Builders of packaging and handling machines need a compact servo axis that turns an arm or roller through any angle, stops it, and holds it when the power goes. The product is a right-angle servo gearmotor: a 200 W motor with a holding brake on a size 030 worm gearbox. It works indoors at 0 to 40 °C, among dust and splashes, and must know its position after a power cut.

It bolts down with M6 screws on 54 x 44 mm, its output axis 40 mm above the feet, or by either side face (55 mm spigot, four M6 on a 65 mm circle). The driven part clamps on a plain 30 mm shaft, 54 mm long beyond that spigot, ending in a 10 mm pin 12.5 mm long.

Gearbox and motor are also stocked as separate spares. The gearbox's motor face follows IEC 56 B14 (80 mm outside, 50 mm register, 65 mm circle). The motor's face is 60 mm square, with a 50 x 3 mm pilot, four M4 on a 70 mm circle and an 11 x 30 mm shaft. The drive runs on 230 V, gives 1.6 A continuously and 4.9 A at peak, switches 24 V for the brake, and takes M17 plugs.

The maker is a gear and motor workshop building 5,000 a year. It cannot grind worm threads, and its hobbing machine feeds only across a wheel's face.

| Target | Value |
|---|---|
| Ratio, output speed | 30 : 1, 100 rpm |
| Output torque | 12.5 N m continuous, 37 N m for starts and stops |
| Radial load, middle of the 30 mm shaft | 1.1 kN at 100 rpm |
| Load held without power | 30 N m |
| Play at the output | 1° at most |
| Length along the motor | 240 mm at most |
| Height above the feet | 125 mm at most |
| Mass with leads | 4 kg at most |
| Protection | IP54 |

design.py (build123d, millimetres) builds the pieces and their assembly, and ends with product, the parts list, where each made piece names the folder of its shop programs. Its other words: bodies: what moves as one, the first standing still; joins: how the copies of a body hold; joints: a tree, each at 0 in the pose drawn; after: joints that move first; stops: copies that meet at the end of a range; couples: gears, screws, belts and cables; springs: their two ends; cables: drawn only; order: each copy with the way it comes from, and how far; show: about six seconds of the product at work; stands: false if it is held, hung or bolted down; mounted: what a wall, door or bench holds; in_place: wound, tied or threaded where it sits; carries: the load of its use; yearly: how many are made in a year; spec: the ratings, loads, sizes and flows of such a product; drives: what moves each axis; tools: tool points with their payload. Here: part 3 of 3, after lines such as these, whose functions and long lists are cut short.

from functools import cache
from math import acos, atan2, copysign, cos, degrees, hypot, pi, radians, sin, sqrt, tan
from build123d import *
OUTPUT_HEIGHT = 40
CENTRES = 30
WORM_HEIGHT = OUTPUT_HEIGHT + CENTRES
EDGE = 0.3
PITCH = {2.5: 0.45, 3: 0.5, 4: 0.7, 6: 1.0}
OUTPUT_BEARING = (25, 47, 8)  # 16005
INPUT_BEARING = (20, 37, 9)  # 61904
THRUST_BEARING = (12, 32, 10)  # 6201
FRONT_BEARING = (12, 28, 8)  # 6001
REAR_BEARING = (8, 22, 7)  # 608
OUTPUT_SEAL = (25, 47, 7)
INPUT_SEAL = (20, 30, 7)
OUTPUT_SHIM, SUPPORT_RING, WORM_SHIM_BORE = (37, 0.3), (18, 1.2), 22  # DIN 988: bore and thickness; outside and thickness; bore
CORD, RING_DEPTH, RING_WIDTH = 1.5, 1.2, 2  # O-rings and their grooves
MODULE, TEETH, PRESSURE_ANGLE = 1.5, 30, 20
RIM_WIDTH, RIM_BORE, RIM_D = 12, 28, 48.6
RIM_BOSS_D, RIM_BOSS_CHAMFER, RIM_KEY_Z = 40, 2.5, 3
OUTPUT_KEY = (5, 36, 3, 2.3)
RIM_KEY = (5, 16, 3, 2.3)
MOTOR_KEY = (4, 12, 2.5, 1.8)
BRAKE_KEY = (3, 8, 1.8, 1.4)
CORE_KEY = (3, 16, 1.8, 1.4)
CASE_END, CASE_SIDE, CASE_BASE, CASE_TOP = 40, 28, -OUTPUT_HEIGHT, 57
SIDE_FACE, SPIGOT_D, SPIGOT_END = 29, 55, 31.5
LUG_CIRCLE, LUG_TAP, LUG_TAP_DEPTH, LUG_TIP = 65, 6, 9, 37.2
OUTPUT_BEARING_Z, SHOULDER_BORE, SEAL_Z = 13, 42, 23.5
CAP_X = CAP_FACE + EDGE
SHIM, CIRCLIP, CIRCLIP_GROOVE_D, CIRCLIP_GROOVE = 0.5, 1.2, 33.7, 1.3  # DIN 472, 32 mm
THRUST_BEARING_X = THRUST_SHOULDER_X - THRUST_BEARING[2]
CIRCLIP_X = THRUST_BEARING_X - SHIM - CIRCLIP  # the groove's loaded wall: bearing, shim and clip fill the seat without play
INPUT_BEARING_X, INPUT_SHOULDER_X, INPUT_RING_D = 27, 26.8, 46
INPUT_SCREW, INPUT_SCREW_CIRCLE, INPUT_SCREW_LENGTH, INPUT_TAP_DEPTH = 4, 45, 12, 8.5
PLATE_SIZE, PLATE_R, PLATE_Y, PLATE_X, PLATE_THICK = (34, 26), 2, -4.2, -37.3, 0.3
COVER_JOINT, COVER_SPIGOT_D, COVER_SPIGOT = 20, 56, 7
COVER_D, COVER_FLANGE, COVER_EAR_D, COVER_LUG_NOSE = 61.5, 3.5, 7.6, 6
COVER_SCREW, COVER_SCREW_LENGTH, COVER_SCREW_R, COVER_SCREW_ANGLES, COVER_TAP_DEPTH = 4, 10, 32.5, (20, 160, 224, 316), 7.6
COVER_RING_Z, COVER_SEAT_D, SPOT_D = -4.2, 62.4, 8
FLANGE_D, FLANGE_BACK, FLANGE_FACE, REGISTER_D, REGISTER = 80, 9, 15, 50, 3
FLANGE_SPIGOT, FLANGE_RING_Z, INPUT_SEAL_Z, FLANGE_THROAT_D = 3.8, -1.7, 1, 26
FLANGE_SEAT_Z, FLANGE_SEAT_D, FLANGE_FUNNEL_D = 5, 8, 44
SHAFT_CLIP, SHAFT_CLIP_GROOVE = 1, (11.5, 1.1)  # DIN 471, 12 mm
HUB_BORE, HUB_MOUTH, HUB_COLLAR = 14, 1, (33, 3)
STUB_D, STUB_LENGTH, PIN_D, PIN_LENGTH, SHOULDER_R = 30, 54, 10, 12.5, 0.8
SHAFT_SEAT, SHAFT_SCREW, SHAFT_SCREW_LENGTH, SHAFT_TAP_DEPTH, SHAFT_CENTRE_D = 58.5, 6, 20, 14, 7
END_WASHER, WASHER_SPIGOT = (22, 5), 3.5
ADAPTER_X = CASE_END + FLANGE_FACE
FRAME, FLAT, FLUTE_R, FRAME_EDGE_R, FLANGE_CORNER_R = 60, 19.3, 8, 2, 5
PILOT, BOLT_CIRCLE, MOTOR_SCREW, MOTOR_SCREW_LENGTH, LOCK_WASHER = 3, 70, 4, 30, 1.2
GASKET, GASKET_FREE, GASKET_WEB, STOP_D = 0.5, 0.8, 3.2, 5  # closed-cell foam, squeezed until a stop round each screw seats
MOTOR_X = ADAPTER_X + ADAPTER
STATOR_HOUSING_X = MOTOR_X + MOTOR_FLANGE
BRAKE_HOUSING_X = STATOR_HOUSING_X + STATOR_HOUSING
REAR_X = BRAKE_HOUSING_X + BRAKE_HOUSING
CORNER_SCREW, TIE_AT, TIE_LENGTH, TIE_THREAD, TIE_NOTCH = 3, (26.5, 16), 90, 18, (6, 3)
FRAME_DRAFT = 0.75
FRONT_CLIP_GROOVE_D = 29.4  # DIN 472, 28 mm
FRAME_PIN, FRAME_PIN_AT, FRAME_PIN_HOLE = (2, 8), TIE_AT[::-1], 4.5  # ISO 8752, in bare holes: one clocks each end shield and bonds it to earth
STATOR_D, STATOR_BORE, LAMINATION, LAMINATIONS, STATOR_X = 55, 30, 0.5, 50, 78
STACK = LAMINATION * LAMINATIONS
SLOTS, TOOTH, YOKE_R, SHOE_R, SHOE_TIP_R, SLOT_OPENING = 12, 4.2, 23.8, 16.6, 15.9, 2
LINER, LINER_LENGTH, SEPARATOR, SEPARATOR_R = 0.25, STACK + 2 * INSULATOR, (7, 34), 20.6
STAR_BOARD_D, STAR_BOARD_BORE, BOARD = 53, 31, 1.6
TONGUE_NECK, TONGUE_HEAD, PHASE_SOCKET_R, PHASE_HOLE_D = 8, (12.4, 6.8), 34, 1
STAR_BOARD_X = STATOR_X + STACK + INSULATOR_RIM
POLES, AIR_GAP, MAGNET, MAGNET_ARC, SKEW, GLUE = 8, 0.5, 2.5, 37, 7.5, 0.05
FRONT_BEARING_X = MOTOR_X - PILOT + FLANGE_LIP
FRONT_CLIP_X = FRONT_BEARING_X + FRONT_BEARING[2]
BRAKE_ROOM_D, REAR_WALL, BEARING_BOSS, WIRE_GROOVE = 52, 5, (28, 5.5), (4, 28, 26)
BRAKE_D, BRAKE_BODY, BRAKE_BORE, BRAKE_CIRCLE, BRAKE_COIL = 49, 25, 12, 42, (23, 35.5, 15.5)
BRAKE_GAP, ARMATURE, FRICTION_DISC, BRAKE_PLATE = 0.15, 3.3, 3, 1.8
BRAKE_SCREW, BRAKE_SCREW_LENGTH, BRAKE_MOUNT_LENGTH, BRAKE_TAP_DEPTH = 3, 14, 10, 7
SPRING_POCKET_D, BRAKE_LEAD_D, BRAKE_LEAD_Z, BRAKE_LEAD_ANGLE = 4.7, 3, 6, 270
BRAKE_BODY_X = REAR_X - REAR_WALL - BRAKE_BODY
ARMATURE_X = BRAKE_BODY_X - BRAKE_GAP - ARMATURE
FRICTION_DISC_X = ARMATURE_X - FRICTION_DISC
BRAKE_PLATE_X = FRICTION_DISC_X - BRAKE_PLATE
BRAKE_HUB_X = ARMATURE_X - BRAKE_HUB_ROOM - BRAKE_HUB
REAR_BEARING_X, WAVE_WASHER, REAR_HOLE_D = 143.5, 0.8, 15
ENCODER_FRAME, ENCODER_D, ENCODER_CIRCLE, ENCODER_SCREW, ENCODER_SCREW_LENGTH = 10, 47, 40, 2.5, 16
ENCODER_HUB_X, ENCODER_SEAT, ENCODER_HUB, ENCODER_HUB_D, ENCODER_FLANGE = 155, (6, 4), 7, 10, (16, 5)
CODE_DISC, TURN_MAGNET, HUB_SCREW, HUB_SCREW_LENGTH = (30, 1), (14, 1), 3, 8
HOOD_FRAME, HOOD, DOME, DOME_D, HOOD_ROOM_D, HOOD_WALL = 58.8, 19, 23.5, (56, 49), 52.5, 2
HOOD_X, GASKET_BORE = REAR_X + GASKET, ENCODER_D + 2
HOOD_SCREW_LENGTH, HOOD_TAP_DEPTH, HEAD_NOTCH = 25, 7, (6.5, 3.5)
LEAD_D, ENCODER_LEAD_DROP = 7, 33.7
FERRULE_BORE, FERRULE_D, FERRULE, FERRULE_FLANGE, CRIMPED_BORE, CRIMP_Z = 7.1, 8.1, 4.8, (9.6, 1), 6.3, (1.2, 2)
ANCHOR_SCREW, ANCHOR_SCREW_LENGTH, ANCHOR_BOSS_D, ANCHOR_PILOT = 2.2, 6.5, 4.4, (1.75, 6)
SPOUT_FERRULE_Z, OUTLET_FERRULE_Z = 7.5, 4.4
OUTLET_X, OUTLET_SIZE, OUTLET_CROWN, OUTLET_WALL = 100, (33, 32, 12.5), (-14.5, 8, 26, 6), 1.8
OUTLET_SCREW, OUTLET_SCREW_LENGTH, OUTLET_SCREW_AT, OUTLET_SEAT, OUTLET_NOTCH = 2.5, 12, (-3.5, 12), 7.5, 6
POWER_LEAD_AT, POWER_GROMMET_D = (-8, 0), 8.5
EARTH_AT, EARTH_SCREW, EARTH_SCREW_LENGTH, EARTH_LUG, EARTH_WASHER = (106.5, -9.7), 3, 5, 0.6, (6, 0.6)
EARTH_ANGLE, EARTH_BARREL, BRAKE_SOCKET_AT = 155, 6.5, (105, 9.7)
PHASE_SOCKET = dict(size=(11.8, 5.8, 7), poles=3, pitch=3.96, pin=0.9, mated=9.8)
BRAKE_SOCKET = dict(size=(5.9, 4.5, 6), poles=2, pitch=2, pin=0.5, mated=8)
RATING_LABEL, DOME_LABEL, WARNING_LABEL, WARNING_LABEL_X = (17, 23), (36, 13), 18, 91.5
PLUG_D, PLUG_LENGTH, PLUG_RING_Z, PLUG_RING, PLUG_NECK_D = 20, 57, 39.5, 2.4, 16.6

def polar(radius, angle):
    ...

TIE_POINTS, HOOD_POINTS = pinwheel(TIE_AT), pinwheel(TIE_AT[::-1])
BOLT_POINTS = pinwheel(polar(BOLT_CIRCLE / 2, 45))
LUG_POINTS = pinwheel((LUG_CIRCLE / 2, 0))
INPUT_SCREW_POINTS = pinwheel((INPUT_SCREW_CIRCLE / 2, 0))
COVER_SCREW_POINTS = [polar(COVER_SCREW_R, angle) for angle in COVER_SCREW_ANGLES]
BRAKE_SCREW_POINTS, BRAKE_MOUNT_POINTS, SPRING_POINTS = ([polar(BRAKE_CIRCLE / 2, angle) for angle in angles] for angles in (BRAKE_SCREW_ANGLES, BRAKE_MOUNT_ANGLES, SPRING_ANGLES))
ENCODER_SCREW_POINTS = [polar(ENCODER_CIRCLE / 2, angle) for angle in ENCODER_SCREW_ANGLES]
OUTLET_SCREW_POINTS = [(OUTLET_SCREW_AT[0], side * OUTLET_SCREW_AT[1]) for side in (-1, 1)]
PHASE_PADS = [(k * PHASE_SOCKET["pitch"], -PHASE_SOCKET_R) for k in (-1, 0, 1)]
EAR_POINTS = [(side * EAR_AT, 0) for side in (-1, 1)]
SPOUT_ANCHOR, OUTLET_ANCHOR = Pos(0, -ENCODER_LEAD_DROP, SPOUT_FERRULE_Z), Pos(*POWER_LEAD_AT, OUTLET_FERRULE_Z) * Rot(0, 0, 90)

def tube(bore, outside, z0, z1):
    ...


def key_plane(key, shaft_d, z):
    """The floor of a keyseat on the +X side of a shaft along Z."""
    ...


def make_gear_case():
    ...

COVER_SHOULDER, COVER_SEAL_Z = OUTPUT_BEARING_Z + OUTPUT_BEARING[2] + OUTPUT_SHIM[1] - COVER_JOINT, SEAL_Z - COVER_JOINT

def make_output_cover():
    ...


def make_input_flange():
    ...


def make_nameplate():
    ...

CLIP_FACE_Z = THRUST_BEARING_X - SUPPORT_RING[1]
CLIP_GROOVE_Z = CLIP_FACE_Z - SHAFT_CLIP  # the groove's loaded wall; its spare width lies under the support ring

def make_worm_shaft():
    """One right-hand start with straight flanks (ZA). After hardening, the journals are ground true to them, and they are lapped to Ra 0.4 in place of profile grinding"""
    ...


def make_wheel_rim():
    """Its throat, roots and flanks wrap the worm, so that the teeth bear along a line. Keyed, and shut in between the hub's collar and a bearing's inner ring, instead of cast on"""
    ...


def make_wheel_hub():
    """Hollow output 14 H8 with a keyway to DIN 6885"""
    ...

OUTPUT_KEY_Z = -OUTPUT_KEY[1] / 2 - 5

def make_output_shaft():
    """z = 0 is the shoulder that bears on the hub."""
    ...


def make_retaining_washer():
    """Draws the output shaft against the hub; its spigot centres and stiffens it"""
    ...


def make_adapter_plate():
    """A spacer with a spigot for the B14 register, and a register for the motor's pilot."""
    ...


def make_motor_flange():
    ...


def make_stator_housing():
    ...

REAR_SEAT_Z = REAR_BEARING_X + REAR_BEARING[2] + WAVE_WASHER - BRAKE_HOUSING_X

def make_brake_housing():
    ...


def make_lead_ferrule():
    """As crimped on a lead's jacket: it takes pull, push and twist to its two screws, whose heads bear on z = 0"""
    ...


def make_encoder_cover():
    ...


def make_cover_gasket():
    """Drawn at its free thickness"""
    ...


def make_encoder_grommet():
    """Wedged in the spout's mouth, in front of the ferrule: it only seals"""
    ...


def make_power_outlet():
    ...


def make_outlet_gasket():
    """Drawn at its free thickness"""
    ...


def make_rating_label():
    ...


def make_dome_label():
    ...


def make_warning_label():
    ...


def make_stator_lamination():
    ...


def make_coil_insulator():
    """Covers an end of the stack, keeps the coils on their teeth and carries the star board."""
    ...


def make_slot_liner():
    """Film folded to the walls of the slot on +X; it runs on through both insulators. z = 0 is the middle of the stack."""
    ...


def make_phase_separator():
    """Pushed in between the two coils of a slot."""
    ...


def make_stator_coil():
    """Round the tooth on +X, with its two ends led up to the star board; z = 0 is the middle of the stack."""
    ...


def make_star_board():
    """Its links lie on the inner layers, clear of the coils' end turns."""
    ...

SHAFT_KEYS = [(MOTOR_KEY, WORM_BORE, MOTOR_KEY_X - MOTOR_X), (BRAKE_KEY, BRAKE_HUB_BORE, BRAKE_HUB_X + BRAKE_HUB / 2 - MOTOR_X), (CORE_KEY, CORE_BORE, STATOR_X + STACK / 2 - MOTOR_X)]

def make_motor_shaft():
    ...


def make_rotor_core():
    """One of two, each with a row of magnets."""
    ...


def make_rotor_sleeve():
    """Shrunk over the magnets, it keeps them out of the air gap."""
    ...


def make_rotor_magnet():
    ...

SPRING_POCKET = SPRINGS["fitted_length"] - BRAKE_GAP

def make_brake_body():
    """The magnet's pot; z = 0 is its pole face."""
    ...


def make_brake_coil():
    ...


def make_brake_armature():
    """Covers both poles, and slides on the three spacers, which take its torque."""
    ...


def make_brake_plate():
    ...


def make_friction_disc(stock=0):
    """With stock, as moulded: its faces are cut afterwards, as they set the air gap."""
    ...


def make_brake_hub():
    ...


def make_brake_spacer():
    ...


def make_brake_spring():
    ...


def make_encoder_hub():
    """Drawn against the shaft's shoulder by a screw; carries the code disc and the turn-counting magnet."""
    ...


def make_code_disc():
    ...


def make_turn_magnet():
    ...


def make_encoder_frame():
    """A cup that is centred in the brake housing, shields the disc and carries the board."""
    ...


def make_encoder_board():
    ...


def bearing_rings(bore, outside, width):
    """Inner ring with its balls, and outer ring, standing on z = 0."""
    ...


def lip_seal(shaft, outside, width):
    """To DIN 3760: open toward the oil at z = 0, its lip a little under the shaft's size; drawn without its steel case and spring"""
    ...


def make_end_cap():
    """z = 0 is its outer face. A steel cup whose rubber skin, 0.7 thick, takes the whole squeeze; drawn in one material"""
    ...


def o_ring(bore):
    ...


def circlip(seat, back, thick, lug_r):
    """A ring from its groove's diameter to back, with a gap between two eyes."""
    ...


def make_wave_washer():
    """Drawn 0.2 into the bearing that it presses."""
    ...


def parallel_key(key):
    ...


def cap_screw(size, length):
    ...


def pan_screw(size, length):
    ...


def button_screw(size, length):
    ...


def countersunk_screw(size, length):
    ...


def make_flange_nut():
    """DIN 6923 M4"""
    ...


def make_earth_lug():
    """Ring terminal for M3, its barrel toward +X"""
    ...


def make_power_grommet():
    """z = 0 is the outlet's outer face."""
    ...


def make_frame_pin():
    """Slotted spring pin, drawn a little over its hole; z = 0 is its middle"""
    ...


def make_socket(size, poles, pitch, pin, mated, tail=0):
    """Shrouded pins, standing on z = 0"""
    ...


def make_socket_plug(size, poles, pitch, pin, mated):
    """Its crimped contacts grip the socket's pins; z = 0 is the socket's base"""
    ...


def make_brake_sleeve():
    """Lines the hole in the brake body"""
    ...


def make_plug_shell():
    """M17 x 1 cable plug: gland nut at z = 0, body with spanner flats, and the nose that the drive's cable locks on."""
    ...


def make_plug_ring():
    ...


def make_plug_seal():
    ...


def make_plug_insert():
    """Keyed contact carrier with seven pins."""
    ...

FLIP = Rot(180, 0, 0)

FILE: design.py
CASE = Plane.XZ.location * Pos(0, OUTPUT_HEIGHT, 0)
COVER = CASE * Pos(0, 0, -COVER_JOINT) * Rot(0, 180, 0)
UNDERSIDE = WORM_HEIGHT - FRAME / 2
OUTLET = Pos(OUTLET_X, 0, UNDERSIDE - GASKET) * FLIP
PLUGS = [((50, -163, PLUG_D / 2), 185), ((58, -203, PLUG_D / 2), 190)]
SIDE_LABEL = Rot(90, 0, 0)


def on_output(z):
    return CASE * Pos(0, 0, z)


def on_worm(x, point=(0, 0), angle=0):
    return Plane.YZ.location * Pos(point[0], WORM_HEIGHT + point[1], x) * Rot(0, 0, angle)


def on_floor(point, heading):
    return Pos(*point) * Rot(0, 0, heading) * Rot(0, 90, 0) * Rot(0, 0, 30)


if __name__ == "__main__":
    output_inner, output_outer = bearing_rings(*OUTPUT_BEARING)
    input_inner, input_outer = bearing_rings(*INPUT_BEARING)
    thrust_inner, thrust_outer = bearing_rings(*THRUST_BEARING)
    front_inner, front_outer = bearing_rings(*FRONT_BEARING)
    rear_inner, rear_outer = bearing_rings(*REAR_BEARING)
    output_bearings = [on_output(OUTPUT_BEARING_Z), on_output(-OUTPUT_BEARING_Z - OUTPUT_BEARING[2])]
    output_seal, lamination, insulator, coil, magnet = lip_seal(*OUTPUT_SEAL), make_stator_lamination(), make_coil_insulator(), make_stator_coil(), make_rotor_magnet()
    spring, spacer, nut, lock_washer = make_brake_spring(), make_brake_spacer(), make_flange_nut(), tube(MOTOR_SCREW + 0.1, 7, 0, LOCK_WASHER)
    plug_shell, plug_ring, plug_seal, plug_insert = make_plug_shell(), make_plug_ring(), make_plug_seal(), make_plug_insert()
    cover_screw, flange_screw, motor_screw = cap_screw(COVER_SCREW, COVER_SCREW_LENGTH), cap_screw(INPUT_SCREW, INPUT_SCREW_LENGTH), cap_screw(MOTOR_SCREW, MOTOR_SCREW_LENGTH)
    tie_screw, brake_screw, mount_screw = cap_screw(CORNER_SCREW, TIE_LENGTH), button_screw(BRAKE_SCREW, BRAKE_SCREW_LENGTH), countersunk_screw(BRAKE_SCREW, BRAKE_MOUNT_LENGTH)
    hood_screw, board_screw, outlet_screw = pan_screw(CORNER_SCREW, HOOD_SCREW_LENGTH), pan_screw(ENCODER_SCREW, ENCODER_SCREW_LENGTH), pan_screw(OUTLET_SCREW, OUTLET_SCREW_LENGTH)
    liner, separator, rotor_core, frame_pin = make_slot_liner(), make_phase_separator(), make_rotor_core(), make_frame_pin()
    ferrule, anchor_screw, anchors = make_lead_ferrule(), pan_screw(ANCHOR_SCREW, ANCHOR_SCREW_LENGTH), [OUTLET * OUTLET_ANCHOR, on_worm(HOOD_X) * SPOUT_ANCHOR]
    slots = [on_worm(STATOR_X + STACK / 2, angle=(k + 0.5) * 360 / SLOTS) for k in range(SLOTS)]
    earth, phase_socket, brake_socket = Pos(*EARTH_AT, UNDERSIDE) * FLIP, on_worm(STAR_BOARD_X, PHASE_PADS[1]) * FLIP, Pos(*BRAKE_SOCKET_AT, UNDERSIDE) * FLIP
    hood_side = Pos(HOOD_X, -HOOD_FRAME / 2, WORM_HEIGHT) * Rot(0, 0, FRAME_DRAFT)
    assembly = Compound(children=[
        CASE * make_gear_case(),  # Gear case-1
        COVER * make_output_cover(),  # Output cover-1
        COVER * tube(OUTPUT_SHIM[0], OUTPUT_BEARING[1] - 0.1, COVER_SHOULDER - OUTPUT_SHIM[1], COVER_SHOULDER),  # Output shim-1
        COVER * Pos(0, 0, COVER_RING_Z) * o_ring(COVER_SPIGOT_D - 2 * CORD),  # Cover O-ring-1
        *[COVER * Pos(*point, COVER_FLANGE) * cover_screw for point in COVER_SCREW_POINTS],  # Cover screw
        on_worm(PLATE_X, (0, PLATE_Y - CENTRES)) * FLIP * make_nameplate(),  # Nameplate-1
        on_output(0) * make_wheel_hub(),  # Wheel hub-1
        on_output(0) * Rot(0, 0, 180) * make_wheel_rim(),  # Wheel rim-1
        on_output(0) * Rot(0, 0, 180) * key_plane(RIM_KEY, RIM_BORE, RIM_KEY_Z).location * parallel_key(RIM_KEY),  # Rim key-1
        *[place * output_inner for place in output_bearings],  # Output bearing inner ring
        *[place * output_outer for place in output_bearings],  # Output bearing outer ring
        *[place * output_seal for place in (on_output(SEAL_Z), on_output(-SEAL_Z) * FLIP)],  # Output seal
        on_output(SPIGOT_END) * make_output_shaft(),  # Output shaft-1
        on_output(SPIGOT_END) * key_plane(OUTPUT_KEY, HUB_BORE, OUTPUT_KEY_Z).location * parallel_key(OUTPUT_KEY),  # Output key-1
        on_output(-SPIGOT_END) * FLIP * make_retaining_washer(),  # Retaining washer-1

        on_output(-SPIGOT_END - END_WASHER[1]) * FLIP * countersunk_screw(SHAFT_SCREW, SHAFT_SCREW_LENGTH),  # Shaft screw-1
        on_worm(0) * make_worm_shaft(),  # Worm shaft-1
        on_worm(THRUST_BEARING_X) * thrust_inner,  # Thrust bearing inner ring-1
        on_worm(THRUST_BEARING_X) * thrust_outer,  # Thrust bearing outer ring-1
        on_worm(INPUT_BEARING_X) * input_inner,  # Input bearing inner ring-1
        on_worm(INPUT_BEARING_X) * input_outer,  # Input bearing outer ring-1
        on_worm(CLIP_FACE_Z) * tube(THRUST_BEARING[0] + 0.1, SUPPORT_RING[0], 0, SUPPORT_RING[1]),  # Support ring-1
        on_worm(CLIP_GROOVE_Z) * circlip(SHAFT_CLIP_GROOVE[0], 15.2, SHAFT_CLIP, 7.8),  # Worm circlip-1
        on_worm(THRUST_BEARING_X - SHIM) * tube(WORM_SHIM_BORE, THRUST_BEARING[1] - 0.1, 0, SHIM),  # Worm shim-1
        on_worm(CIRCLIP_X, angle=90) * circlip(CIRCLIP_GROOVE_D, 27.5, CIRCLIP, 13.4),  # Case circlip-1
        on_worm(CAP_X) * make_end_cap(),  # End cap-1
        on_worm(CASE_END) * make_input_flange(),  # Input flange-1
        on_worm(CASE_END + FLANGE_RING_Z) * o_ring(INPUT_BEARING[1] - 2 * CORD),  # Flange O-ring-1
        on_worm(CASE_END + INPUT_SEAL_Z) * lip_seal(*INPUT_SEAL),  # Input seal-1
        *[on_worm(CASE_END + FLANGE_SEAT_Z, point) * flange_screw for point in INPUT_SCREW_POINTS],  # Flange screw
        on_worm(ADAPTER_X) * make_adapter_plate(),  # Adapter plate-1
        *[on_worm(STATOR_HOUSING_X, point) * lock_washer for point in BOLT_POINTS],  # Lock washer
        *[on_worm(STATOR_HOUSING_X + LOCK_WASHER, point) * motor_screw for point in BOLT_POINTS],  # Motor screw
        *[on_worm(CASE_END + FLANGE_BACK, point) * FLIP * nut for point in BOLT_POINTS],  # Flange nut
        on_worm(MOTOR_X) * make_motor_flange(),  # Motor flange-1
        on_worm(STATOR_HOUSING_X) * make_stator_housing(),  # Stator housing-1
        on_worm(BRAKE_HOUSING_X) * make_brake_housing(),  # Brake housing-1
        *[on_worm(REAR_X, point) * tie_screw for point in TIE_POINTS],  # Tie screw
        *[on_worm(x, FRAME_PIN_AT) * frame_pin for x in (STATOR_HOUSING_X, BRAKE_HOUSING_X)],  # Frame pin
        *[on_worm(STATOR_X + k * LAMINATION) * lamination for k in range(LAMINATIONS)],  # Stator lamination
        *[place * insulator for place in (on_worm(STATOR_X) * FLIP, on_worm(STATOR_X + STACK))],  # Coil insulator
        *[place * liner for place in slots],  # Slot liner
        *[place * Pos(SEPARATOR_R, LINER / 2) * Rot(90, 0, 0) * separator for place in slots],  # Phase separator
        *[on_worm(STATOR_X + STACK / 2, angle=k * 360 / SLOTS) * coil for k in range(SLOTS)],  # Stator coil
        on_worm(STAR_BOARD_X) * make_star_board(),  # Star board-1
        phase_socket * make_socket(**PHASE_SOCKET, tail=BOARD + 0.2),  # Phase socket-1
        phase_socket * make_socket_plug(**PHASE_SOCKET),  # Phase plug-1
        on_worm(MOTOR_X) * make_motor_shaft(),  # Motor shaft-1
        on_worm(MOTOR_X) * key_plane(*SHAFT_KEYS[0]).location * parallel_key(MOTOR_KEY),  # Motor key-1
        on_worm(MOTOR_X) * key_plane(*SHAFT_KEYS[2]).location * parallel_key(CORE_KEY),  # Core key-1
        *[place * rotor_core for place in (on_worm(STATOR_X), on_worm(STATOR_X + STACK) * FLIP)],  # Rotor core
        *[on_worm(STATOR_X + row * STACK / 2, angle=(k + 0.5) * 360 / POLES + (row - 0.5) * SKEW) * magnet for row in (0, 1) for k in range(POLES)],  # Rotor magnet
        on_worm(STATOR_X) * make_rotor_sleeve(),  # Rotor sleeve-1
        on_worm(FRONT_BEARING_X) * front_inner,  # Front bearing inner ring-1
        on_worm(FRONT_BEARING_X) * front_outer,  # Front bearing outer ring-1
        on_worm(FRONT_CLIP_X, angle=90) * circlip(FRONT_CLIP_GROOVE_D, 24.2, CIRCLIP, 11.6),  # Front circlip-1
        on_worm(REAR_BEARING_X) * rear_inner,  # Rear bearing inner ring-1
        on_worm(REAR_BEARING_X) * rear_outer,  # Rear bearing outer ring-1
        on_worm(BRAKE_HOUSING_X + REAR_SEAT_Z) * FLIP * make_wave_washer(),  # Wave washer-1
        on_worm(BRAKE_BODY_X) * make_brake_body(),  # Brake body-1
        on_worm(BRAKE_BODY_X) * make_brake_coil(),  # Brake coil-1
        on_worm(BRAKE_BODY_X + BRAKE_LEAD_Z, angle=BRAKE_LEAD_ANGLE) * Rot(0, 90, 0) * make_brake_sleeve(),  # Brake lead sleeve-1
        *[on_worm(BRAKE_BODY_X - BRAKE_GAP, point) * spring for point in SPRING_POINTS],  # Brake spring
        on_worm(ARMATURE_X) * make_brake_armature(),  # Brake armature-1
        on_worm(FRICTION_DISC_X) * make_friction_disc(),  # Friction disc-1
        on_worm(BRAKE_PLATE_X) * make_brake_plate(),  # Brake plate-1
        *[on_worm(FRICTION_DISC_X, point) * spacer for point in BRAKE_SCREW_POINTS],  # Brake spacer
        *[on_worm(BRAKE_PLATE_X, point) * FLIP * brake_screw for point in BRAKE_SCREW_POINTS],  # Brake screw
        *[on_worm(REAR_X, point) * mount_screw for point in BRAKE_MOUNT_POINTS],  # Brake mounting screw
        on_worm(BRAKE_HUB_X) * make_brake_hub(),  # Brake hub-1
        on_worm(MOTOR_X) * key_plane(*SHAFT_KEYS[1]).location * parallel_key(BRAKE_KEY),  # Brake key-1
        on_worm(REAR_X) * make_encoder_frame(),  # Encoder frame-1
        on_worm(ENCODER_HUB_X) * make_encoder_hub(),  # Encoder hub-1
        on_worm(ENCODER_HUB_X + ENCODER_FLANGE[1]) * make_code_disc(),  # Code disc-1
        on_worm(ENCODER_HUB_X + ENCODER_FLANGE[1] + CODE_DISC[1]) * make_turn_magnet(),  # Turn magnet-1
        on_worm(ENCODER_HUB_X + ENCODER_HUB) * countersunk_screw(HUB_SCREW, HUB_SCREW_LENGTH),  # Hub screw-1
        on_worm(REAR_X + ENCODER_FRAME) * make_encoder_board(),  # Encoder board-1
        *[on_worm(REAR_X + ENCODER_FRAME + BOARD, point) * board_screw for point in ENCODER_SCREW_POINTS],  # Board screw
        on_worm(REAR_X) * make_cover_gasket(),  # Cover gasket-1
        on_worm(HOOD_X) * make_encoder_cover(),  # Encoder cover-1
        on_worm(HOOD_X) * make_encoder_grommet(),  # Encoder grommet-1
        *[on_worm(HOOD_X + HOOD, point) * hood_screw for point in HOOD_POINTS],  # Encoder cover screw
        brake_socket * make_socket(**BRAKE_SOCKET),  # Brake socket-1
        brake_socket * make_socket_plug(**BRAKE_SOCKET),  # Brake plug-1
        OUTLET * Pos(0, 0, -GASKET) * make_outlet_gasket(),  # Outlet gasket-1
        OUTLET * make_power_outlet(),  # Power outlet-1
        OUTLET * Pos(*POWER_LEAD_AT, OUTLET_SIZE[2]) * make_power_grommet(),  # Power grommet-1
        *[place * ferrule for place in anchors],  # Lead ferrule
        *[place * Pos(*point) * FLIP * anchor_screw for place in anchors for point in EAR_POINTS],  # Ferrule screw
        *[OUTLET * Pos(*point, OUTLET_SEAT) * outlet_screw for point in OUTLET_SCREW_POINTS],  # Outlet screw
        earth * tube(EARTH_SCREW + 0.2, EARTH_WASHER[0], 0, EARTH_WASHER[1]),  # Earth washer-1
        earth * Pos(0, 0, EARTH_WASHER[1]) * Rot(0, 0, -EARTH_ANGLE) * make_earth_lug(),  # Earth lug-1
        earth * Pos(0, 0, EARTH_WASHER[1] + EARTH_LUG) * pan_screw(EARTH_SCREW, EARTH_SCREW_LENGTH),  # Earth screw-1
        hood_side * Pos(HOOD / 2, 0, 0) * SIDE_LABEL * make_rating_label(),  # Rating label-1
        on_worm(HOOD_X + DOME) * make_dome_label(),  # Dome label-1
        Pos(WARNING_LABEL_X, -FRAME / 2, WORM_HEIGHT + 1) * SIDE_LABEL * make_warning_label(),  # Warning label-1
        on_floor(*PLUGS[0]) * plug_shell,  # Power plug shell-1
        on_floor(*PLUGS[0]) * Pos(0, 0, PLUG_RING_Z) * plug_ring,  # Power plug ring-1
        on_floor(*PLUGS[0]) * plug_seal,  # Power plug seal-1
        on_floor(*PLUGS[0]) * plug_insert,  # Power plug insert-1
        on_floor(*PLUGS[1]) * plug_shell,  # Encoder plug shell-1
        on_floor(*PLUGS[1]) * Pos(0, 0, PLUG_RING_Z) * plug_ring,  # Encoder plug ring-1
        on_floor(*PLUGS[1]) * plug_seal,  # Encoder plug seal-1
        on_floor(*PLUGS[1]) * plug_insert,  # Encoder plug insert-1
    ])


# ---------------------------------------------------------------- product
X, Y, Z = (1, 0, 0), (0, 1, 0), (0, 0, 1)
BACK_X, BACK_Y, DOWN = (-1, 0, 0), (0, -1, 0), (0, 0, -1)
BLUE, BLACK = "#0d3880 paint", "#202225 plastic"
EFFICIENCY, RATED_TORQUE, PEAK_TORQUE, RATED_RPM = 0.65, 0.64, 1.91, 3000


def copies(name, last, first=1):
    return [f"{name}-{k}" for k in range(first, last + 1)]


def made(material, finish, **more):
    return {"material": material, "finish": finish, **more}


def bought(name, finish, material, grams, **more):
    return {"bought": name, "finish": finish, "material": material, "grams": grams, **more}


def bearing(name, size, grams):
    return {f"{name} bearing {ring} ring": bought(f"deep-groove ball bearing {size}", "steel", "bearing steel 100Cr6", grams / 2) for ring in ("inner", "outer")}


def rings(name, k=1):
    return [f"{name} bearing inner ring-{k}", f"{name} bearing outer ring-{k}"]


def key_piece(key):
    return bought(f"parallel key DIN 6885 A {key[0]} x {key[0]} x {key[1]}", "steel", "steel C45", round(key[0] ** 2 * key[1] * 0.0076, 1))


def plug(name, unit, ring):
    return {f"{name} plug shell": bought(unit, "#b3aa96 nickel", "zinc", 50), f"{name} plug ring": bought(unit, ring, "rubber FKM", 0.3),
            f"{name} plug seal": bought(unit, "#2c4a32 rubber", "rubber FKM", 1.5), f"{name} plug insert": bought(unit, "black plastic", "PBT-GF30 V0", 6)}


def plug_parts(name):
    return [f"{name} plug {part}-1" for part in ("shell", "ring", "seal", "insert")]


def tapped(size, start, end):
    return {"male": False, "d": size, "pitch": PITCH[size], "from": list(start), "to": list(end)}


def put(what, way=None, travel=30):
    return {"put": what if isinstance(what, list) else [what], **({"from": way, "travel": travel} if way else {})}


def group(name, *steps):
    return {"group": name, "steps": list(steps)}


def cable(d, finish, *points):
    """Points (x, y, z), or with a direction (x, y, z, dx, dy, dz); without one the cable runs on smoothly."""
    through = []
    for k, point in enumerate(points):
        way = Vector(*point[3:]) if point[3:] else Vector(*points[k + 1][:3]) - Vector(*points[k - 1][:3])
        through.append(["frame", list(point[:3]), [round(value, 3) for value in way.normalized()]])
    return {"d": d, "finish": finish, "through": through}


def plug_end(point, heading):
    x, y = polar(1, heading)
    return [(point[0] - 3 * x, point[1] - 3 * y, point[2], x, y, 0), (point[0] + 8 * x, point[1] + 8 * y, point[2], x, y, 0)]


POWER_X, JACKET_END, ENCODER_JACKET_END = OUTLET_X + POWER_LEAD_AT[0], UNDERSIDE - GASKET - OUTLET_FERRULE_Z + EDGE, HOOD_X + SPOUT_FERRULE_Z + FERRULE + EDGE
ENCODER_LEAD_Z, BOARD_FACE_X = WORM_HEIGHT - ENCODER_LEAD_DROP, REAR_X + ENCODER_FRAME + BOARD
LOOP_Z, PHASE_PLUG_X, PHASE_PLUG_Z = UNDERSIDE - 1.6, STAR_BOARD_X - PHASE_SOCKET["mated"], WORM_HEIGHT - PHASE_SOCKET_R


def looped_core(finish, start, ahead, *onward):
    """A core of the power lead, with a loop in a front corner of the outlet, so that it can be connected while the outlet is held 30 mm off."""
    (along, y), x, side = start, POWER_X - ahead, copysign(1, start[1])
    return cable(1.2, finish, (POWER_X + along, y, JACKET_END, *Z), (x + 1.4, y + 3 * side, LOOP_Z + 0.4, -0.6, side, 0.1), (x, 8.3 * side, LOOP_Z + 0.2, 0, side, -0.2), (x, 11.7 * side, JACKET_END - 0.8, *DOWN),
                 (x, 8.3 * side, JACKET_END - 4.3, 0, -side, 0), (x, 4.9 * side, JACKET_END - 1, *Z), (x + 3.4, (ahead + 1) * side, LOOP_Z - 0.6, *X), *onward)


def phase_core(finish, k, start, ahead):
    return looped_core(finish, start, ahead, (PHASE_PLUG_X, PHASE_PADS[k][0], PHASE_PLUG_Z, *X))


def earth_core(start, ahead):
    (x, y), way = polar(EARTH_BARREL, EARTH_ANGLE), polar(-1, EARTH_ANGLE)
    return looped_core("green plastic", start, ahead, (POWER_X + 4.5, -6.1, LOOP_Z, *X), (EARTH_AT[0] + x, EARTH_AT[1] + y, UNDERSIDE - EARTH_WASHER[1] - 1.2, *way, 0))


def brake_core(side):
    """From the power lead, round a loop under the phase plug, to the brake's plug."""
    x, y, lane, back = BRAKE_SOCKET_AT[0] - side * BRAKE_SOCKET["pitch"] / 2, BRAKE_SOCKET_AT[1], 2 * side, UNDERSIDE - BRAKE_SOCKET["mated"]
    drop, turn, floor = PHASE_PLUG_X - 1.3, lane - 2.7, back - 2.4
    return cable(0.9, "yellow plastic", (POWER_X + 1.3, 0.6 * side, JACKET_END, *Z), (POWER_X + 3.8, 0.65 * lane, JACKET_END + 2.6, 1, 0.3 * side, 0), (drop, lane, JACKET_END, *DOWN), (drop, lane, floor + 2.7, *DOWN),
                 (drop, turn, floor, *BACK_Y), ((drop + x) / 2, turn - (x - drop) / 2, floor, *X), (x, turn, floor, *Y), (x, y - 2.5, floor, *Y), (x, y, back, *Z))


def brake_wire(side):
    """From the brake's socket, through the open notch and the housing's groove, to the coil; a bead of silicone holds it in the groove."""
    lane, groove, hole, x = 0.55 * side, WORM_HEIGHT - WIRE_GROOVE[1] + 1.3, BRAKE_BODY_X + BRAKE_LEAD_Z, (STAR_BOARD_X + BOARD + BRAKE_HOUSING_X) / 2
    return cable(0.9, "yellow plastic", (BRAKE_SOCKET_AT[0] + BRAKE_SOCKET["size"][0] / 2, BRAKE_SOCKET_AT[1] - lane, LOOP_Z, *X), (x - lane, TONGUE_HEAD[0] / 2, LOOP_Z, *BACK_Y), (x - lane, lane + 2.6, LOOP_Z, *BACK_Y),
                 (x, lane, UNDERSIDE + 0.9, *Z), (x + 2.5, lane, groove, *X), (hole - 3, lane, groove, *X), (hole, lane, groove + 3, *Z), (hole, lane, WORM_HEIGHT - BRAKE_COIL[1] / 2, *Z))


def encoder_cores():
    """From the lead's jacket, round a loop in the dome that lets the cover be held off, to J1."""
    x, z = BOARD_FACE_X, WORM_HEIGHT - ENCODER_D / 2 + 4
    return cable(2.4, "grey plastic", (ENCODER_JACKET_END, 0, ENCODER_LEAD_Z, *X), (x + 7.5, 0, ENCODER_LEAD_Z + 7, *Z), (x + 8, 0, z + 9, *Z), (x + 8, -7.5, z + 16.5, *BACK_Y), (x + 7, -15, z + 8, *DOWN),
                 (x + 3.5, -5.5, z - 3.8, 0, 1, -0.25), (x + 1.8, 0, z, *Z))


pieces = {
    "Gear case": made("aluminium A380", BLUE, threads=[tapped(LUG_TAP, (*p, SIDE_FACE), (*p, SIDE_FACE - LUG_TAP_DEPTH)) for p in LUG_POINTS]),
    "Output cover": made("aluminium A380", BLUE),
    "Input flange": made("aluminium A380", BLUE),
    "Nameplate": made("aluminium 1050-H14", "aluminium"),
    "Wheel hub": made("ductile iron", "cast iron"),
    "Wheel rim": made("phosphor bronze", "bronze"),  # CuSn12Ni2
    "Worm shaft": made("case-hardening steel 16MnCr5", "steel"),
    "Output shaft": made("alloy steel 42CrMo4", "blackened steel"),
    "Retaining washer": made("free-cutting steel 11SMnPb30", "blackened steel"),
    "Adapter plate": made("stainless steel 303", "stainless steel"),
    "Motor flange": made("aluminium A380", "aluminium"),
    "Stator housing": made("aluminium 6063-T6", "#c6c9c4 anodised aluminium"),
    "Brake housing": made("aluminium A380", "#a4a39c aluminium"),
    "Stator lamination": made("electrical steel M400-50A", "grey steel"),
    "Coil insulator": made("PBT-GF30 V0", "white plastic"),
    "Phase separator": made("PET", "white plastic"),
    "Star board": made("FR4", "green"),
    "Motor shaft": made("alloy steel 42CrMo4", "steel"),
    "Rotor core": made("sintered steel", "steel"),
    "Brake body": made("free-cutting steel 11SMnPb30", "zinc steel"),
    "Brake spring": made("spring steel", "steel"),
    "Brake armature": made("steel DC01", "steel"),
    "Brake plate": made("steel DC01", "steel"),
    "Friction disc": made("bakelite", "#6b4a2b plastic"),  # a resin-bonded holding-brake lining with a static friction of 0.4 or more, for 1.9 N m
    "Brake spacer": made("stainless steel 303", "stainless steel"),
    "Brake hub": made("sintered steel", "steel"),
    "Encoder frame": made("PBT-GF30", "black plastic"),
    "Encoder hub": made("aluminium 6061-T6", "aluminium"),
    "Encoder board": made("FR4", "green"),
    "Cover gasket": made("foam", "black rubber"),  # closed-cell NBR
    "Outlet gasket": made("foam", "black rubber"),  # closed-cell NBR
    "Encoder cover": made("PBT-GF30 V0", BLACK),
    "Encoder grommet": made("rubber NBR", "black rubber"),
    "Power outlet": made("PBT-GF30 V0", BLACK),
    "Lead ferrule": made("brass C260", "brass", set=True),
    "Rating label": made("PET", "#d8dade plastic"),
    "Dome label": made("PET", "#d8dade plastic"),
    "Warning label": made("PET", "#e0c818 plastic"),
}
for name, piece in pieces.items():
    piece["folder"] = name.lower().replace(" ", "_")
pieces |= {
    **bearing("Output", "16005, 25 x 47 x 8", 58),
    **bearing("Input", "61904, 20 x 37 x 9", 37),
    **bearing("Thrust", "6201, 12 x 32 x 10", 37),
    **bearing("Front", "6001-2RS C3, 12 x 28 x 8", 22),
    **bearing("Rear", "608-2RS C3, 8 x 22 x 7", 12),
    "Output seal": bought("shaft seal DIN 3760 25 x 47 x 7 NBR", "black rubber", "rubber NBR", 11),
    "Input seal": bought("shaft seal DIN 3760 20 x 30 x 7 ACM", "black rubber", "rubber FKM", 4),
    "End cap": bought("sealing cap 32 x 5, NBR on steel", "black rubber", "rubber NBR", 6),
    "Cover O-ring": {"bought": f"ORING {COVER_SPIGOT_D - 2 * CORD:g}x{CORD}", "material": "rubber NBR"},
    "Flange O-ring": {"bought": f"ORING {INPUT_BEARING[1] - 2 * CORD:g}x{CORD}", "material": "rubber NBR"},
    "Worm circlip": bought("circlip DIN 471 12 x 1", "blackened steel", "spring steel", 0.5, flexible=True),
    "Case circlip": bought("circlip DIN 472 32 x 1.2", "blackened steel", "spring steel", 2.2, flexible=True),
    "Front circlip": bought("circlip DIN 472 28 x 1.2", "blackened steel", "spring steel", 1.8, flexible=True),
    "Frame pin": bought("spring pin ISO 8752 2 x 8, zinc-plated", "zinc steel", "spring steel", 0.1),
    "Worm shim": bought("shim ring DIN 988 22 x 32 x 0.5, picked to take up the end play", "steel", "spring steel", 1.7),
    "Output shim": bought("shim ring DIN 988 37 x 47 x 0.3, picked to take up the end play", "steel", "spring steel", 1.5),
    "Support ring": bought("support ring DIN 988 S 12 x 18 x 1.2", "steel", "spring steel", 1.3),
    "Wave washer": bought("wave spring washer for a 608 seat, 21.4 x 16.4, free height 1.6", "steel", "spring steel", 0.3, flexible=True),
    "Output key": key_piece(OUTPUT_KEY),
    "Rim key": key_piece(RIM_KEY),
    "Motor key": key_piece(MOTOR_KEY),
    "Brake key": key_piece(BRAKE_KEY),
    "Core key": key_piece(CORE_KEY),
    "Cover screw": {"bought": f"ISO4762 M{COVER_SCREW}x{COVER_SCREW_LENGTH}"},
    "Flange screw": {"bought": f"ISO4762 M{INPUT_SCREW}x{INPUT_SCREW_LENGTH}"},
    "Shaft screw": {"bought": f"ISO10642 M{SHAFT_SCREW}x{SHAFT_SCREW_LENGTH}"},
    "Motor screw": {"bought": f"ISO4762 M{MOTOR_SCREW}x{MOTOR_SCREW_LENGTH}", "finish": "zinc steel"},
    "Lock washer": bought("lock washer DIN 7980 4, drawn flat", "zinc steel", "spring steel", 0.2),
    "Flange nut": bought("flange nut DIN 6923 M4", "zinc steel", "bolt steel 23MnB4", 1.4, threads=[tapped(MOTOR_SCREW, (0, 0, 0), (0, 0, 4.6))]),
    "Tie screw": bought(f"motor tie screw M{CORNER_SCREW} x {TIE_LENGTH} with a socket head, class 8.8", "blackened steel", "bolt steel 23MnB4", 5.4,
                        threads=[{"male": True, "d": CORNER_SCREW, "pitch": PITCH[CORNER_SCREW], "from": [0, 0, -TIE_LENGTH], "to": [0, 0, TIE_THREAD - TIE_LENGTH]}]),
    "Brake screw": {"bought": f"ISO7380 M{BRAKE_SCREW}x{BRAKE_SCREW_LENGTH}"},
    "Brake mounting screw": {"bought": f"ISO10642 M{BRAKE_SCREW}x{BRAKE_MOUNT_LENGTH}"},
    "Hub screw": {"bought": f"ISO10642 M{HUB_SCREW}x{HUB_SCREW_LENGTH}"},
    "Board screw": {"bought": f"ISO7045 M{ENCODER_SCREW}x{ENCODER_SCREW_LENGTH}"},
    "Encoder cover screw": {"bought": f"ISO7045 M{CORNER_SCREW}x{HOOD_SCREW_LENGTH}", "finish": "blackened steel"},
    "Outlet screw": {"bought": f"ISO7045 M{OUTLET_SCREW}x{OUTLET_SCREW_LENGTH}", "finish": "blackened steel"},
    "Earth screw": {"bought": f"ISO7045 M{EARTH_SCREW}x{EARTH_SCREW_LENGTH}"},
    "Earth washer": bought("serrated lock washer DIN 6798 A 3.2, drawn flat", "zinc steel", "spring steel", 0.1),  # bites through the anodising
    "Earth lug": bought("ring terminal M3 for 0.5 mm2", "tin", "copper", 0.2),
    "Ferrule screw": {"bought": f"TAPPING {ANCHOR_SCREW}x{ANCHOR_SCREW_LENGTH}"},
    "Phase socket": bought("keyed pin header, 3 poles at 3.96, 400 V 5 A", "white plastic", "PA6 V0", 0.6),
    "Phase plug": bought("keyed crimp plug, 3 poles at 3.96, 400 V 5 A", "white plastic", "PA6 V0", 0.5),
    "Brake socket": bought("keyed pin header with solder tags, 2 poles at 2.0, 100 V 2 A", "white plastic", "PA6 V0", 0.2),
    "Brake plug": bought("keyed crimp plug, 2 poles at 2.0, 100 V 2 A", "white plastic", "PA6 V0", 0.1),
    # The maker winds both coils from bought wire
    "Stator coil": bought("enamelled copper wire 0.38, grade 2, for a motor winding of 75 turns, 1.6 A", "copper", "copper", 6.5),
    "Brake coil": bought("brake coil 24 V 0.36 A, 1440 turns of enamelled copper wire 0.21, potted", "copper", "copper", 43),
    "Slot liner": bought("slot insulation on a roll, polyester film 0.25", "white plastic", "PET", 0.2),  # the machine that inserts it cuts and creases it
    "Rotor magnet": bought("arc magnet NdFeB N42SH, 29 x 24 x 12.4, 37 degrees", "nickel", "neodymium", 2),
    "Rotor sleeve": bought("heat-shrink polyester tube 30 x 0.1, cut to length", "clear", "PET", 0.3),
    "Code disc": bought("glass code disc 30 x 10 x 1, absolute track for 20 bits", "chrome", "glass", 1.6),
    "Turn magnet": bought("ring magnet 14 x 10 x 1, two poles across", "nickel", "neodymium", 0.6),
    "Power grommet": bought("cable grommet 7 mm for an 8.5 mm hole", "black rubber", "rubber NBR", 0.2),
    "Brake lead sleeve": bought("insulating sleeve 3 x 2.3, cut to length", "white rubber", "silicone", 0.1),
    **plug("Power", "M17 power plug, 7 pins, 630 V 8 A", "black rubber"),
    **plug("Encoder", "M17 signal plug, 7 pins, 60 V 3.6 A", "#2c5a36 rubber"),
}

laminations, coils, magnets = copies("Stator lamination", LAMINATIONS), copies("Stator coil", SLOTS), copies("Rotor magnet", 2 * POLES)
brake_springs, liners, separators, cores = copies("Brake spring", len(SPRING_POINTS)), copies("Slot liner", SLOTS), copies("Phase separator", SLOTS), copies("Rotor core", 2)

product = {
    "name": "Servo worm gearmotor, size 030, 30 : 1, 200 W with brake",
    "yearly": 5000,
    "pieces": pieces,
    "bodies": {
        "frame": ["Gear case-1"],
        "output": ["Wheel hub-1", "Wheel rim-1", "Rim key-1", *copies("Output bearing inner ring", 2), "Output shaft-1", "Output key-1", "Retaining washer-1", "Shaft screw-1"],
        # The friction disc turns with the rotor, but also floats on its square by the air gap
        "rotor": ["Worm shaft-1", "Support ring-1", "Worm circlip-1", *[rings(name)[0] for name in ("Thrust", "Input", "Front", "Rear")], "Motor shaft-1", "Motor key-1", "Core key-1", *cores, *magnets, "Rotor sleeve-1",
                  "Brake hub-1", "Brake key-1", "Friction disc-1", "Encoder hub-1", "Code disc-1", "Turn magnet-1", "Hub screw-1"],
        "armature": ["Brake armature-1"],
    },
    "joins": [
        ["Wheel rim-1", "Wheel hub-1", "press"], ["Rim key-1", "Wheel hub-1", "press"], ["Output key-1", "Output shaft-1", "press"],
        *[[ring, "Wheel hub-1", "press"] for ring in copies("Output bearing inner ring", 2)],
        ["Output bearing outer ring-1", "Gear case-1", "press"], ["Output bearing outer ring-2", "Output cover-1", "press"],
        ["Output seal-1", "Gear case-1", "press"], ["Output seal-2", "Output cover-1", "press"], ["Input seal-1", "Input flange-1", "press"], ["End cap-1", "Gear case-1", "press"],
        *[[rings(name)[0], "Worm shaft-1", "press"] for name in ("Thrust", "Input")],  # their outer rings slide in H7 seats: one is shimmed fast, the other floats
        ["Worm circlip-1", "Worm shaft-1", "snap"], ["Case circlip-1", "Gear case-1", "snap"], ["Nameplate-1", "Gear case-1", "glue"],
        ["Front bearing inner ring-1", "Motor shaft-1", "press"], ["Front bearing outer ring-1", "Motor flange-1", "press"], ["Rear bearing inner ring-1", "Motor shaft-1", "press"],
        ["Front circlip-1", "Motor flange-1", "snap"], *[[pin, "Stator housing-1", "press"] for pin in copies("Frame pin", 2)], ["Frame pin-1", "Motor flange-1", "press"], ["Frame pin-2", "Brake housing-1", "press"],
        *[[name, "Motor shaft-1", "press"] for name in ("Motor key-1", "Brake key-1", "Core key-1", *cores)],
        ["Brake hub-1", "Motor shaft-1", "glue"],  # slid on to its shoulder with retaining compound for 175 C; the key carries the torque
        *[[name, cores[k // POLES], "glue"] for k, name in enumerate(magnets)], *[["Rotor sleeve-1", name, "glue"] for name in magnets[::POLES]],
        *[[first, second, "glue"] for first, second in zip(laminations, laminations[1:])],  # baked with bonding varnish
        *[[name, "Stator housing-1", "press"] for name in laminations],  # shrunk in against the shoulder
        ["Coil insulator-1", laminations[0], "glue"], ["Coil insulator-2", laminations[-1], "glue"],  # by the impregnating resin
        *[[name, "Coil insulator-2", "glue"] for name in (*coils, *liners)], *[[name, coil, "glue"] for name, coil in zip(separators, coils)],
        *[[name, "Star board-1", "solder"] for name in (*coils, "Phase socket-1")],
        ["Phase plug-1", "Phase socket-1", "press"], ["Brake plug-1", "Brake socket-1", "press"], ["Brake socket-1", "Stator housing-1", "glue"],
        ["Brake coil-1", "Brake body-1", "glue"], ["Code disc-1", "Encoder hub-1", "glue"], ["Turn magnet-1", "Encoder hub-1", "glue"],
        ["Encoder grommet-1", "Encoder cover-1", "press"], ["Power grommet-1", "Power outlet-1", "snap"],
        ["Brake lead sleeve-1", "Brake body-1", "press"],
        ["Shaft screw-1", "Output shaft-1", "glue"], ["Hub screw-1", "Motor shaft-1", "glue"],  # thread locker, as on every screw without a lock washer
        ["Rating label-1", "Encoder cover-1", "glue"], ["Dome label-1", "Encoder cover-1", "glue"], ["Warning label-1", "Stator housing-1", "glue"],
    ],
    "joints": [
        {"name": "output", "type": "hinge", "on": "frame", "moves": "output", "at": [0, 0, OUTPUT_HEIGHT], "axis": BACK_Y, "after": {"brake": BRAKE_GAP}},
        {"name": "rotor", "type": "hinge", "on": "frame", "moves": "rotor", "at": [0, 0, WORM_HEIGHT], "axis": X},
        {"name": "brake", "type": "slide", "on": "frame", "moves": "armature", "at": [ARMATURE_X, 0, WORM_HEIGHT], "axis": X, "range": [0, BRAKE_GAP]},
    ],
    "stops": [{"joint": "brake", "at": 0, "between": ["Brake armature-1", "Friction disc-1"]}, {"joint": "brake", "at": BRAKE_GAP, "between": ["Brake armature-1", "Brake body-1"]}],
    "couples": [{"follows": "rotor", "drive": "output", "ratio": TEETH, "between": ["Worm shaft-1", "Wheel rim-1"]}],
    "springs": [{"copy": name, "from": ["armature", [BRAKE_BODY_X - BRAKE_GAP, y, WORM_HEIGHT + z]], "to": ["frame", [BRAKE_BODY_X + SPRING_POCKET, y, WORM_HEIGHT + z]]} for name, (y, z) in zip(brake_springs, SPRING_POINTS)],

    # Peak is what motor and gearing give for a start or a stop: it shears the wheel's teeth with 55 of 100 MPa (DIN 3996). The drive's thermal model (I2t) holds the lasting
    # current to the motor's 1.6 A, which is 12.5 N m of the gearbox's 18, and the lasting speed to 3000 of 5000 rpm
    "drives": [{"joint": "output", "by": ["Stator coil-1", "Rotor magnet-1"], "rated": round(RATED_TORQUE * TEETH * EFFICIENCY, 1), "peak": round(PEAK_TORQUE * TEETH * EFFICIENCY), "speed": RATED_RPM * 6 / TEETH, "brake": True}],
    "tools": [{"on": "Output shaft-1", "at": [0, -SPIGOT_END - STUB_LENGTH / 2, OUTPUT_HEIGHT], "payload_kg": 110}],  # the rated radial load of 1.1 kN
    # Supply rails, all from the servo drive in its cabinet, which also holds the fuses, the overload trip and the stop circuit (safe torque off, then the brake relay):
    #   U, V, W: 91 V, 1.6 A rated and 4.9 A peak; power plug, power lead, three cores, phase plug and socket, star board, twelve coils
    #   earth: power plug, power lead, green and yellow core, lug on the stator housing; on through its bare end faces and the frame pins to motor flange and brake housing, and through the motor's screws to the gearbox
    #   brake: 24 V, 0.36 A; power plug, power lead, two cores, brake plug and socket, the coil's two wires, brake coil
    #   encoder: 5 V, 0.1 A, the 3.6 V battery and the RS-485 pair; encoder plug, encoder lead, its cores, J1 of the encoder board
    "cables": [
        cable(LEAD_D, "black rubber", (POWER_X, 0, JACKET_END, *DOWN), (POWER_X, 0, UNDERSIDE - GASKET - OUTLET_SIZE[2] - 1, *DOWN), (107, -19, 4.5, 0.72, -0.69, 0.05), (124, -39, 10), (130, -57, 13),
              (131, -74, 14), (128, -92, 15), (121, -111, 15), (110, -130, 15), (96, -144, 14.5), (79, -155, 12.5), *plug_end(*PLUGS[0])),
        cable(LEAD_D, "black rubber", (ENCODER_JACKET_END, 0, ENCODER_LEAD_Z, *BACK_X), (HOOD_X - 1, 0, ENCODER_LEAD_Z, *BACK_X), (132, -25, 27, -0.1, -1, -0.15), (130.5, -52, 24), (125.5, -74, 23),
              (116, -104, 23), (108, -129, 23), (98, -152, 22), (90, -172, 19), (78, -193, 13), *plug_end(*PLUGS[1])),
        phase_core("red plastic", 0, (-0.2, -1.6), 3.3), phase_core("white plastic", 1, (-0.2, 1.6), 3.3), phase_core("black plastic", 2, (-1.6, 1), 4.6), earth_core((-1.6, -1), 4.6),
        brake_core(-1), brake_core(1), brake_wire(-1), brake_wire(1), encoder_cores(),
    ],
    "order": [
        put("Gear case-1"),
        group("wheel", put("Wheel hub-1"), put("Rim key-1", BACK_X, 10), put("Wheel rim-1", BACK_Y, 45), put(rings("Output", 1), BACK_Y), put(rings("Output", 2), Y)),
        put("@wheel", Y, 70),  # case and cover are warmed to 80 C, so that the outer rings slide in
        group("cover", put("Output cover-1"), put("Cover O-ring-1", BACK_Y, 10), put("Output shim-1", BACK_Y, 15), put("Output seal-2", Y, 15)),
        put("@cover", Y), put(copies("Cover screw", 4), Y), put("Output seal-1", BACK_Y, 15),
        {"put": ["Worm shaft-1"], "path": [[0, 0, 3.4], [90, 0, 0]]},
        put(rings("Thrust"), BACK_X), put(rings("Input"), X), put("Support ring-1", BACK_X, 15), put("Worm circlip-1", BACK_X, 15), put("Worm shim-1", BACK_X, 15), put("Case circlip-1", BACK_X, 15),
        group("flange", put("Input flange-1"), put("Flange O-ring-1", BACK_X, 10), put("Input seal-1", X, 20)),
        put("@flange", X), put(copies("Flange screw", 4), X),
        put("End cap-1", BACK_X, 15),  # shuts in 0.04 litre of synthetic oil, ISO VG 320
        put("Nameplate-1", BACK_X, 10), put("Adapter plate-1", X, 15),
        group("wired board", put("Star board-1"), put("Phase socket-1", BACK_X, 10)),
        group("stator", put(laminations[0]), *[put(name, X, 5) for name in laminations[1:]], put("Coil insulator-1", BACK_X, 10), put("Coil insulator-2", X, 10), put(liners, X, 40),
              {"put": coils, "in_place": "wound"}, put(separators, X, 40), put("@wired board", X, 10)),
        group("housed stator", put("Stator housing-1"), put("@stator", X, 50), put("Frame pin-1", BACK_X, 10), put("Frame pin-2", X, 10)),
        group("magnet rotor", put("Motor shaft-1"), put("Core key-1", Y, 10), *[put(name, X, 90) for name in cores], put(magnets[:POLES], BACK_X, 60), put(magnets[POLES:], X, 80), put("Rotor sleeve-1", X, 90),
              put("Brake key-1", Y, 10), put("Brake hub-1", X, 55)),
        group("holding brake", put("Brake body-1"), put("Brake lead sleeve-1", DOWN, 10), put("Brake coil-1", BACK_X, 15), put(brake_springs, BACK_X, 15), put("Brake armature-1", BACK_X, 10), put(copies("Brake spacer", 3), BACK_X, 10),
              put("Friction disc-1", BACK_X, 10), put("Brake plate-1", BACK_X, 10), put(copies("Brake screw", 3), BACK_X, 20)),
        group("rear end", put("Brake housing-1"), put("Wave washer-1", BACK_X, 45)),
        # The brake goes on in the open, by hand force and with 24 V on its coil, so that the free disc finds the hub's chamfer; the housing then slips over the rear bearing
        group("braked rotor", put("@magnet rotor"), put("@holding brake", X, 50), put(rings("Rear"), X, 20), put("@rear end", X, 55), put(copies("Brake mounting screw", 3), X, 15)),
        group("front end", put("Motor flange-1"), put(rings("Front"), X, 15), put("Front circlip-1", X, 15)),
        group("code wheel", put("Encoder hub-1"), put("Code disc-1", X, 10), put("Turn magnet-1", X, 10)),
        group("hood", put("Encoder cover-1"), put("Lead ferrule-2", BACK_X, 20), put(copies("Ferrule screw", 4, 3), BACK_X, 20), put("Encoder grommet-1", BACK_X, 15)),
        group("outlet", put("Power outlet-1"), put("Power grommet-1", DOWN, 10), put("Lead ferrule-1", Z, 15), put(copies("Ferrule screw", 2), Z, 15)),
        # The frame's spigots take liquid sealant, and its faces stay bare. A tube presses the front bearing's inner ring on, against a stop under the shaft's rear end
        group("motor", put("@braked rotor"), put("@housed stator", BACK_X, 90), put("@front end", BACK_X, 45), put(copies("Tie screw", 4), X, 100), put("Motor key-1", Y, 10),
              put("Encoder frame-1", X, 15), put("@code wheel", X, 15), put("Hub screw-1", X, 15), put("Encoder board-1", X, 10), put(copies("Board screw", 3), X, 20),
              put("Cover gasket-1", X, 20), put("@hood", X, 20), put(copies("Encoder cover screw", 4), X),
              put("Earth washer-1", DOWN, 10), put("Earth lug-1", DOWN, 10), put("Earth screw-1", DOWN, 10), put("Brake socket-1", DOWN, 10), put("Outlet gasket-1", DOWN, 15),
              put("Phase plug-1", BACK_X, 8), put("Brake plug-1", DOWN, 8), put("@outlet", DOWN, 15), put(copies("Outlet screw", 2), DOWN, 20),
              put(["Rating label-1", "Warning label-1"], BACK_Y, 10), put("Dome label-1", X, 10)),
        put("@motor", X, 40), *[{"put": [name], "path": [[0, y, z]]} for name, (y, z) in zip(copies("Flange nut", 4), BOLT_POINTS)],
        put(copies("Lock washer", 4), X, 120), put(copies("Motor screw", 4), X, 150),
        group("stub shaft", put("Output shaft-1"), put("Output key-1", X, 10)),
        put("@stub shaft", BACK_Y, 70), put("Retaining washer-1", Y, 10), put("Shaft screw-1", Y, 25),
        put(plug_parts("Power"), Z), put(plug_parts("Encoder"), Z),
    ],
    "show": [
        {"move": {"brake": BRAKE_GAP}, "seconds": 0.3},
        {"move": {"output": 360}, "seconds": 2.4},
        {"move": {"output": 180}, "seconds": 1.3},
        {"move": {"output": 0}, "seconds": 1.5},
        {"move": {"brake": 0}, "seconds": 0.3},
    ],
    "stands": False,
    "mounted": ["Gear case-1"],
    "carries": [{"on": ["Output shaft-1"], "newtons": 1100}],
    "spec": {"grams": 3300, "volts": 230, "watts": 200, "ip": 54,
             "loads": [{"joint": "output", "newton_metres": round(PEAK_TORQUE * TEETH * EFFICIENCY)}],
             "mates": [["Gear case-1", f"PCD {LUG_CIRCLE}"], ["Output cover-1", f"PCD {LUG_CIRCLE}"]]},
}
